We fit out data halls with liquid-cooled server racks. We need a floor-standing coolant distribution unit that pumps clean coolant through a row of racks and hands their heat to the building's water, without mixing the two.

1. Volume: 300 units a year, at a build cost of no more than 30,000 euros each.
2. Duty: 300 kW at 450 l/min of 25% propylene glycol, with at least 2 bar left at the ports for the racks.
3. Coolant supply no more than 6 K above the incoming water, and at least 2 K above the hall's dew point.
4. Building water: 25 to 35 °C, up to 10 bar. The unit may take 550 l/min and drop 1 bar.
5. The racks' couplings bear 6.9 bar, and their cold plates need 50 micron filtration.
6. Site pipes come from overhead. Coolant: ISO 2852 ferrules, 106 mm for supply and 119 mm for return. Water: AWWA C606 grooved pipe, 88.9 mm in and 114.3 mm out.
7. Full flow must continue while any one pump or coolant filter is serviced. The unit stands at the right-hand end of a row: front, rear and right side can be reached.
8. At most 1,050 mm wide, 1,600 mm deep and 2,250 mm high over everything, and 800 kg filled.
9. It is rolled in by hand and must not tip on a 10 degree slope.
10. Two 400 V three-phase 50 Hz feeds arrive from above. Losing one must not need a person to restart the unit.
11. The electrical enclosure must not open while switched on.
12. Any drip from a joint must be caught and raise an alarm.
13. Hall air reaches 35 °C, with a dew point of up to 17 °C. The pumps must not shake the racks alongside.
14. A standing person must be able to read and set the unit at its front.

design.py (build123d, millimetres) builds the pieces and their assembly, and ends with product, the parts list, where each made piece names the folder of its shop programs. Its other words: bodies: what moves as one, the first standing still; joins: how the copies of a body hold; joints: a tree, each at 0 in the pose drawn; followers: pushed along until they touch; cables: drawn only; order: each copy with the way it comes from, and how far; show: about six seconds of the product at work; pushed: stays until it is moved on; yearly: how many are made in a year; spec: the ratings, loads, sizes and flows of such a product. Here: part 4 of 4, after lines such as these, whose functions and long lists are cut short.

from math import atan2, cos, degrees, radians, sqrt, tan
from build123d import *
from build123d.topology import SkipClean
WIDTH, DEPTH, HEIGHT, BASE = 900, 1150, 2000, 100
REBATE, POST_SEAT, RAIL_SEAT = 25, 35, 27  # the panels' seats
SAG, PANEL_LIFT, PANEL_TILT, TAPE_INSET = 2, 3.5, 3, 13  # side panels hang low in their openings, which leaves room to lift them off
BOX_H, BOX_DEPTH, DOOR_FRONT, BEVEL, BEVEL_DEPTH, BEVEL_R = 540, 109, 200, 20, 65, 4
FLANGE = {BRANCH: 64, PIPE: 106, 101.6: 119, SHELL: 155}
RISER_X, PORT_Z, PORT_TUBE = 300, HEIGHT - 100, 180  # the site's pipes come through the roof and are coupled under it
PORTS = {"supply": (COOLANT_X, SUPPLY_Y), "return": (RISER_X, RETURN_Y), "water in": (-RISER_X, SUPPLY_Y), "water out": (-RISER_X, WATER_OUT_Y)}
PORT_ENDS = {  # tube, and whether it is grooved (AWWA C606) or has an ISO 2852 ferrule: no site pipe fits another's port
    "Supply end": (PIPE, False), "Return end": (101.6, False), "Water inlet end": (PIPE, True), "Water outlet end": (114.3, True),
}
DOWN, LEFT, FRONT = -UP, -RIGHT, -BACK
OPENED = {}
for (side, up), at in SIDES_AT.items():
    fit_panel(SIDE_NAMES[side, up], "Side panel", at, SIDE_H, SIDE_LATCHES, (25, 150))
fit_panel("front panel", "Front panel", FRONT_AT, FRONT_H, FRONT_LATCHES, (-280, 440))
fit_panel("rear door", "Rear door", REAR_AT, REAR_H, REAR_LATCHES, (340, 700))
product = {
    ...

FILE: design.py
    "spec": {
        "size": [WIDTH, DEPTH + REBATE + DOOR_FRONT, HEIGHT], "grams": 600000, "volts": 400, "watts": 6500,  # dry, and without hinges and handle
        "mates": [[name + "-1", f"AWWA C606 groove, pipe {d}" if grooved else f"ISO 2852 clamp, ferrule {FLANGE[d]}"] for name, (d, grooved) in PORT_ENDS.items()],
        "air": {"in": FRONT, "watts": 600, "rise": 15},  # by natural draught; the motors' fans only stir it
        "loop": {"of": "PG25", "lpm": 500, "bar": 6, "outside_bar": 2.5, "drop_bar": 2},
        "flows": [
            {"of": "PG25", "bar": 6, "lpm": 500, "bore": 70, "in": [*PORTS["return"], PORT_Z - 10], "out": [*PORTS["supply"], PORT_Z - 10], "open": {"suction valve 1": 90, "delivery valve 1": 90}, "shut": {"delivery valve 1": 90, "delivery valve 2": 90}},
            {"of": "water", "bar": 10, "lpm": 480, "bore": 70, "in": [*PORTS["water in"], PORT_Z - 10], "out": [*PORTS["water out"], PORT_Z - 10], "open": {"control valve": 0}, "shut": {"control valve": 90}},
        ],
    },

    "show": [
        {"move": {"isolator": 90}, "seconds": 0.7},
        {"light": True, "seconds": 0.8},
        {"move": OPENED["front panel"] | OPENED["lower right panel"], "seconds": 0.7},
        {"move": {"front panel.turn": PANEL_TILT, "lower right panel.turn": PANEL_TILT}, "seconds": 0.3},
        {"move": {"front panel.slide": 400, "lower right panel.slide": 400}, "seconds": 1.3},
        {"move": {"pump 1": 2160, "control valve": 60}, "seconds": 2.5, "steady": True},
    ],
}
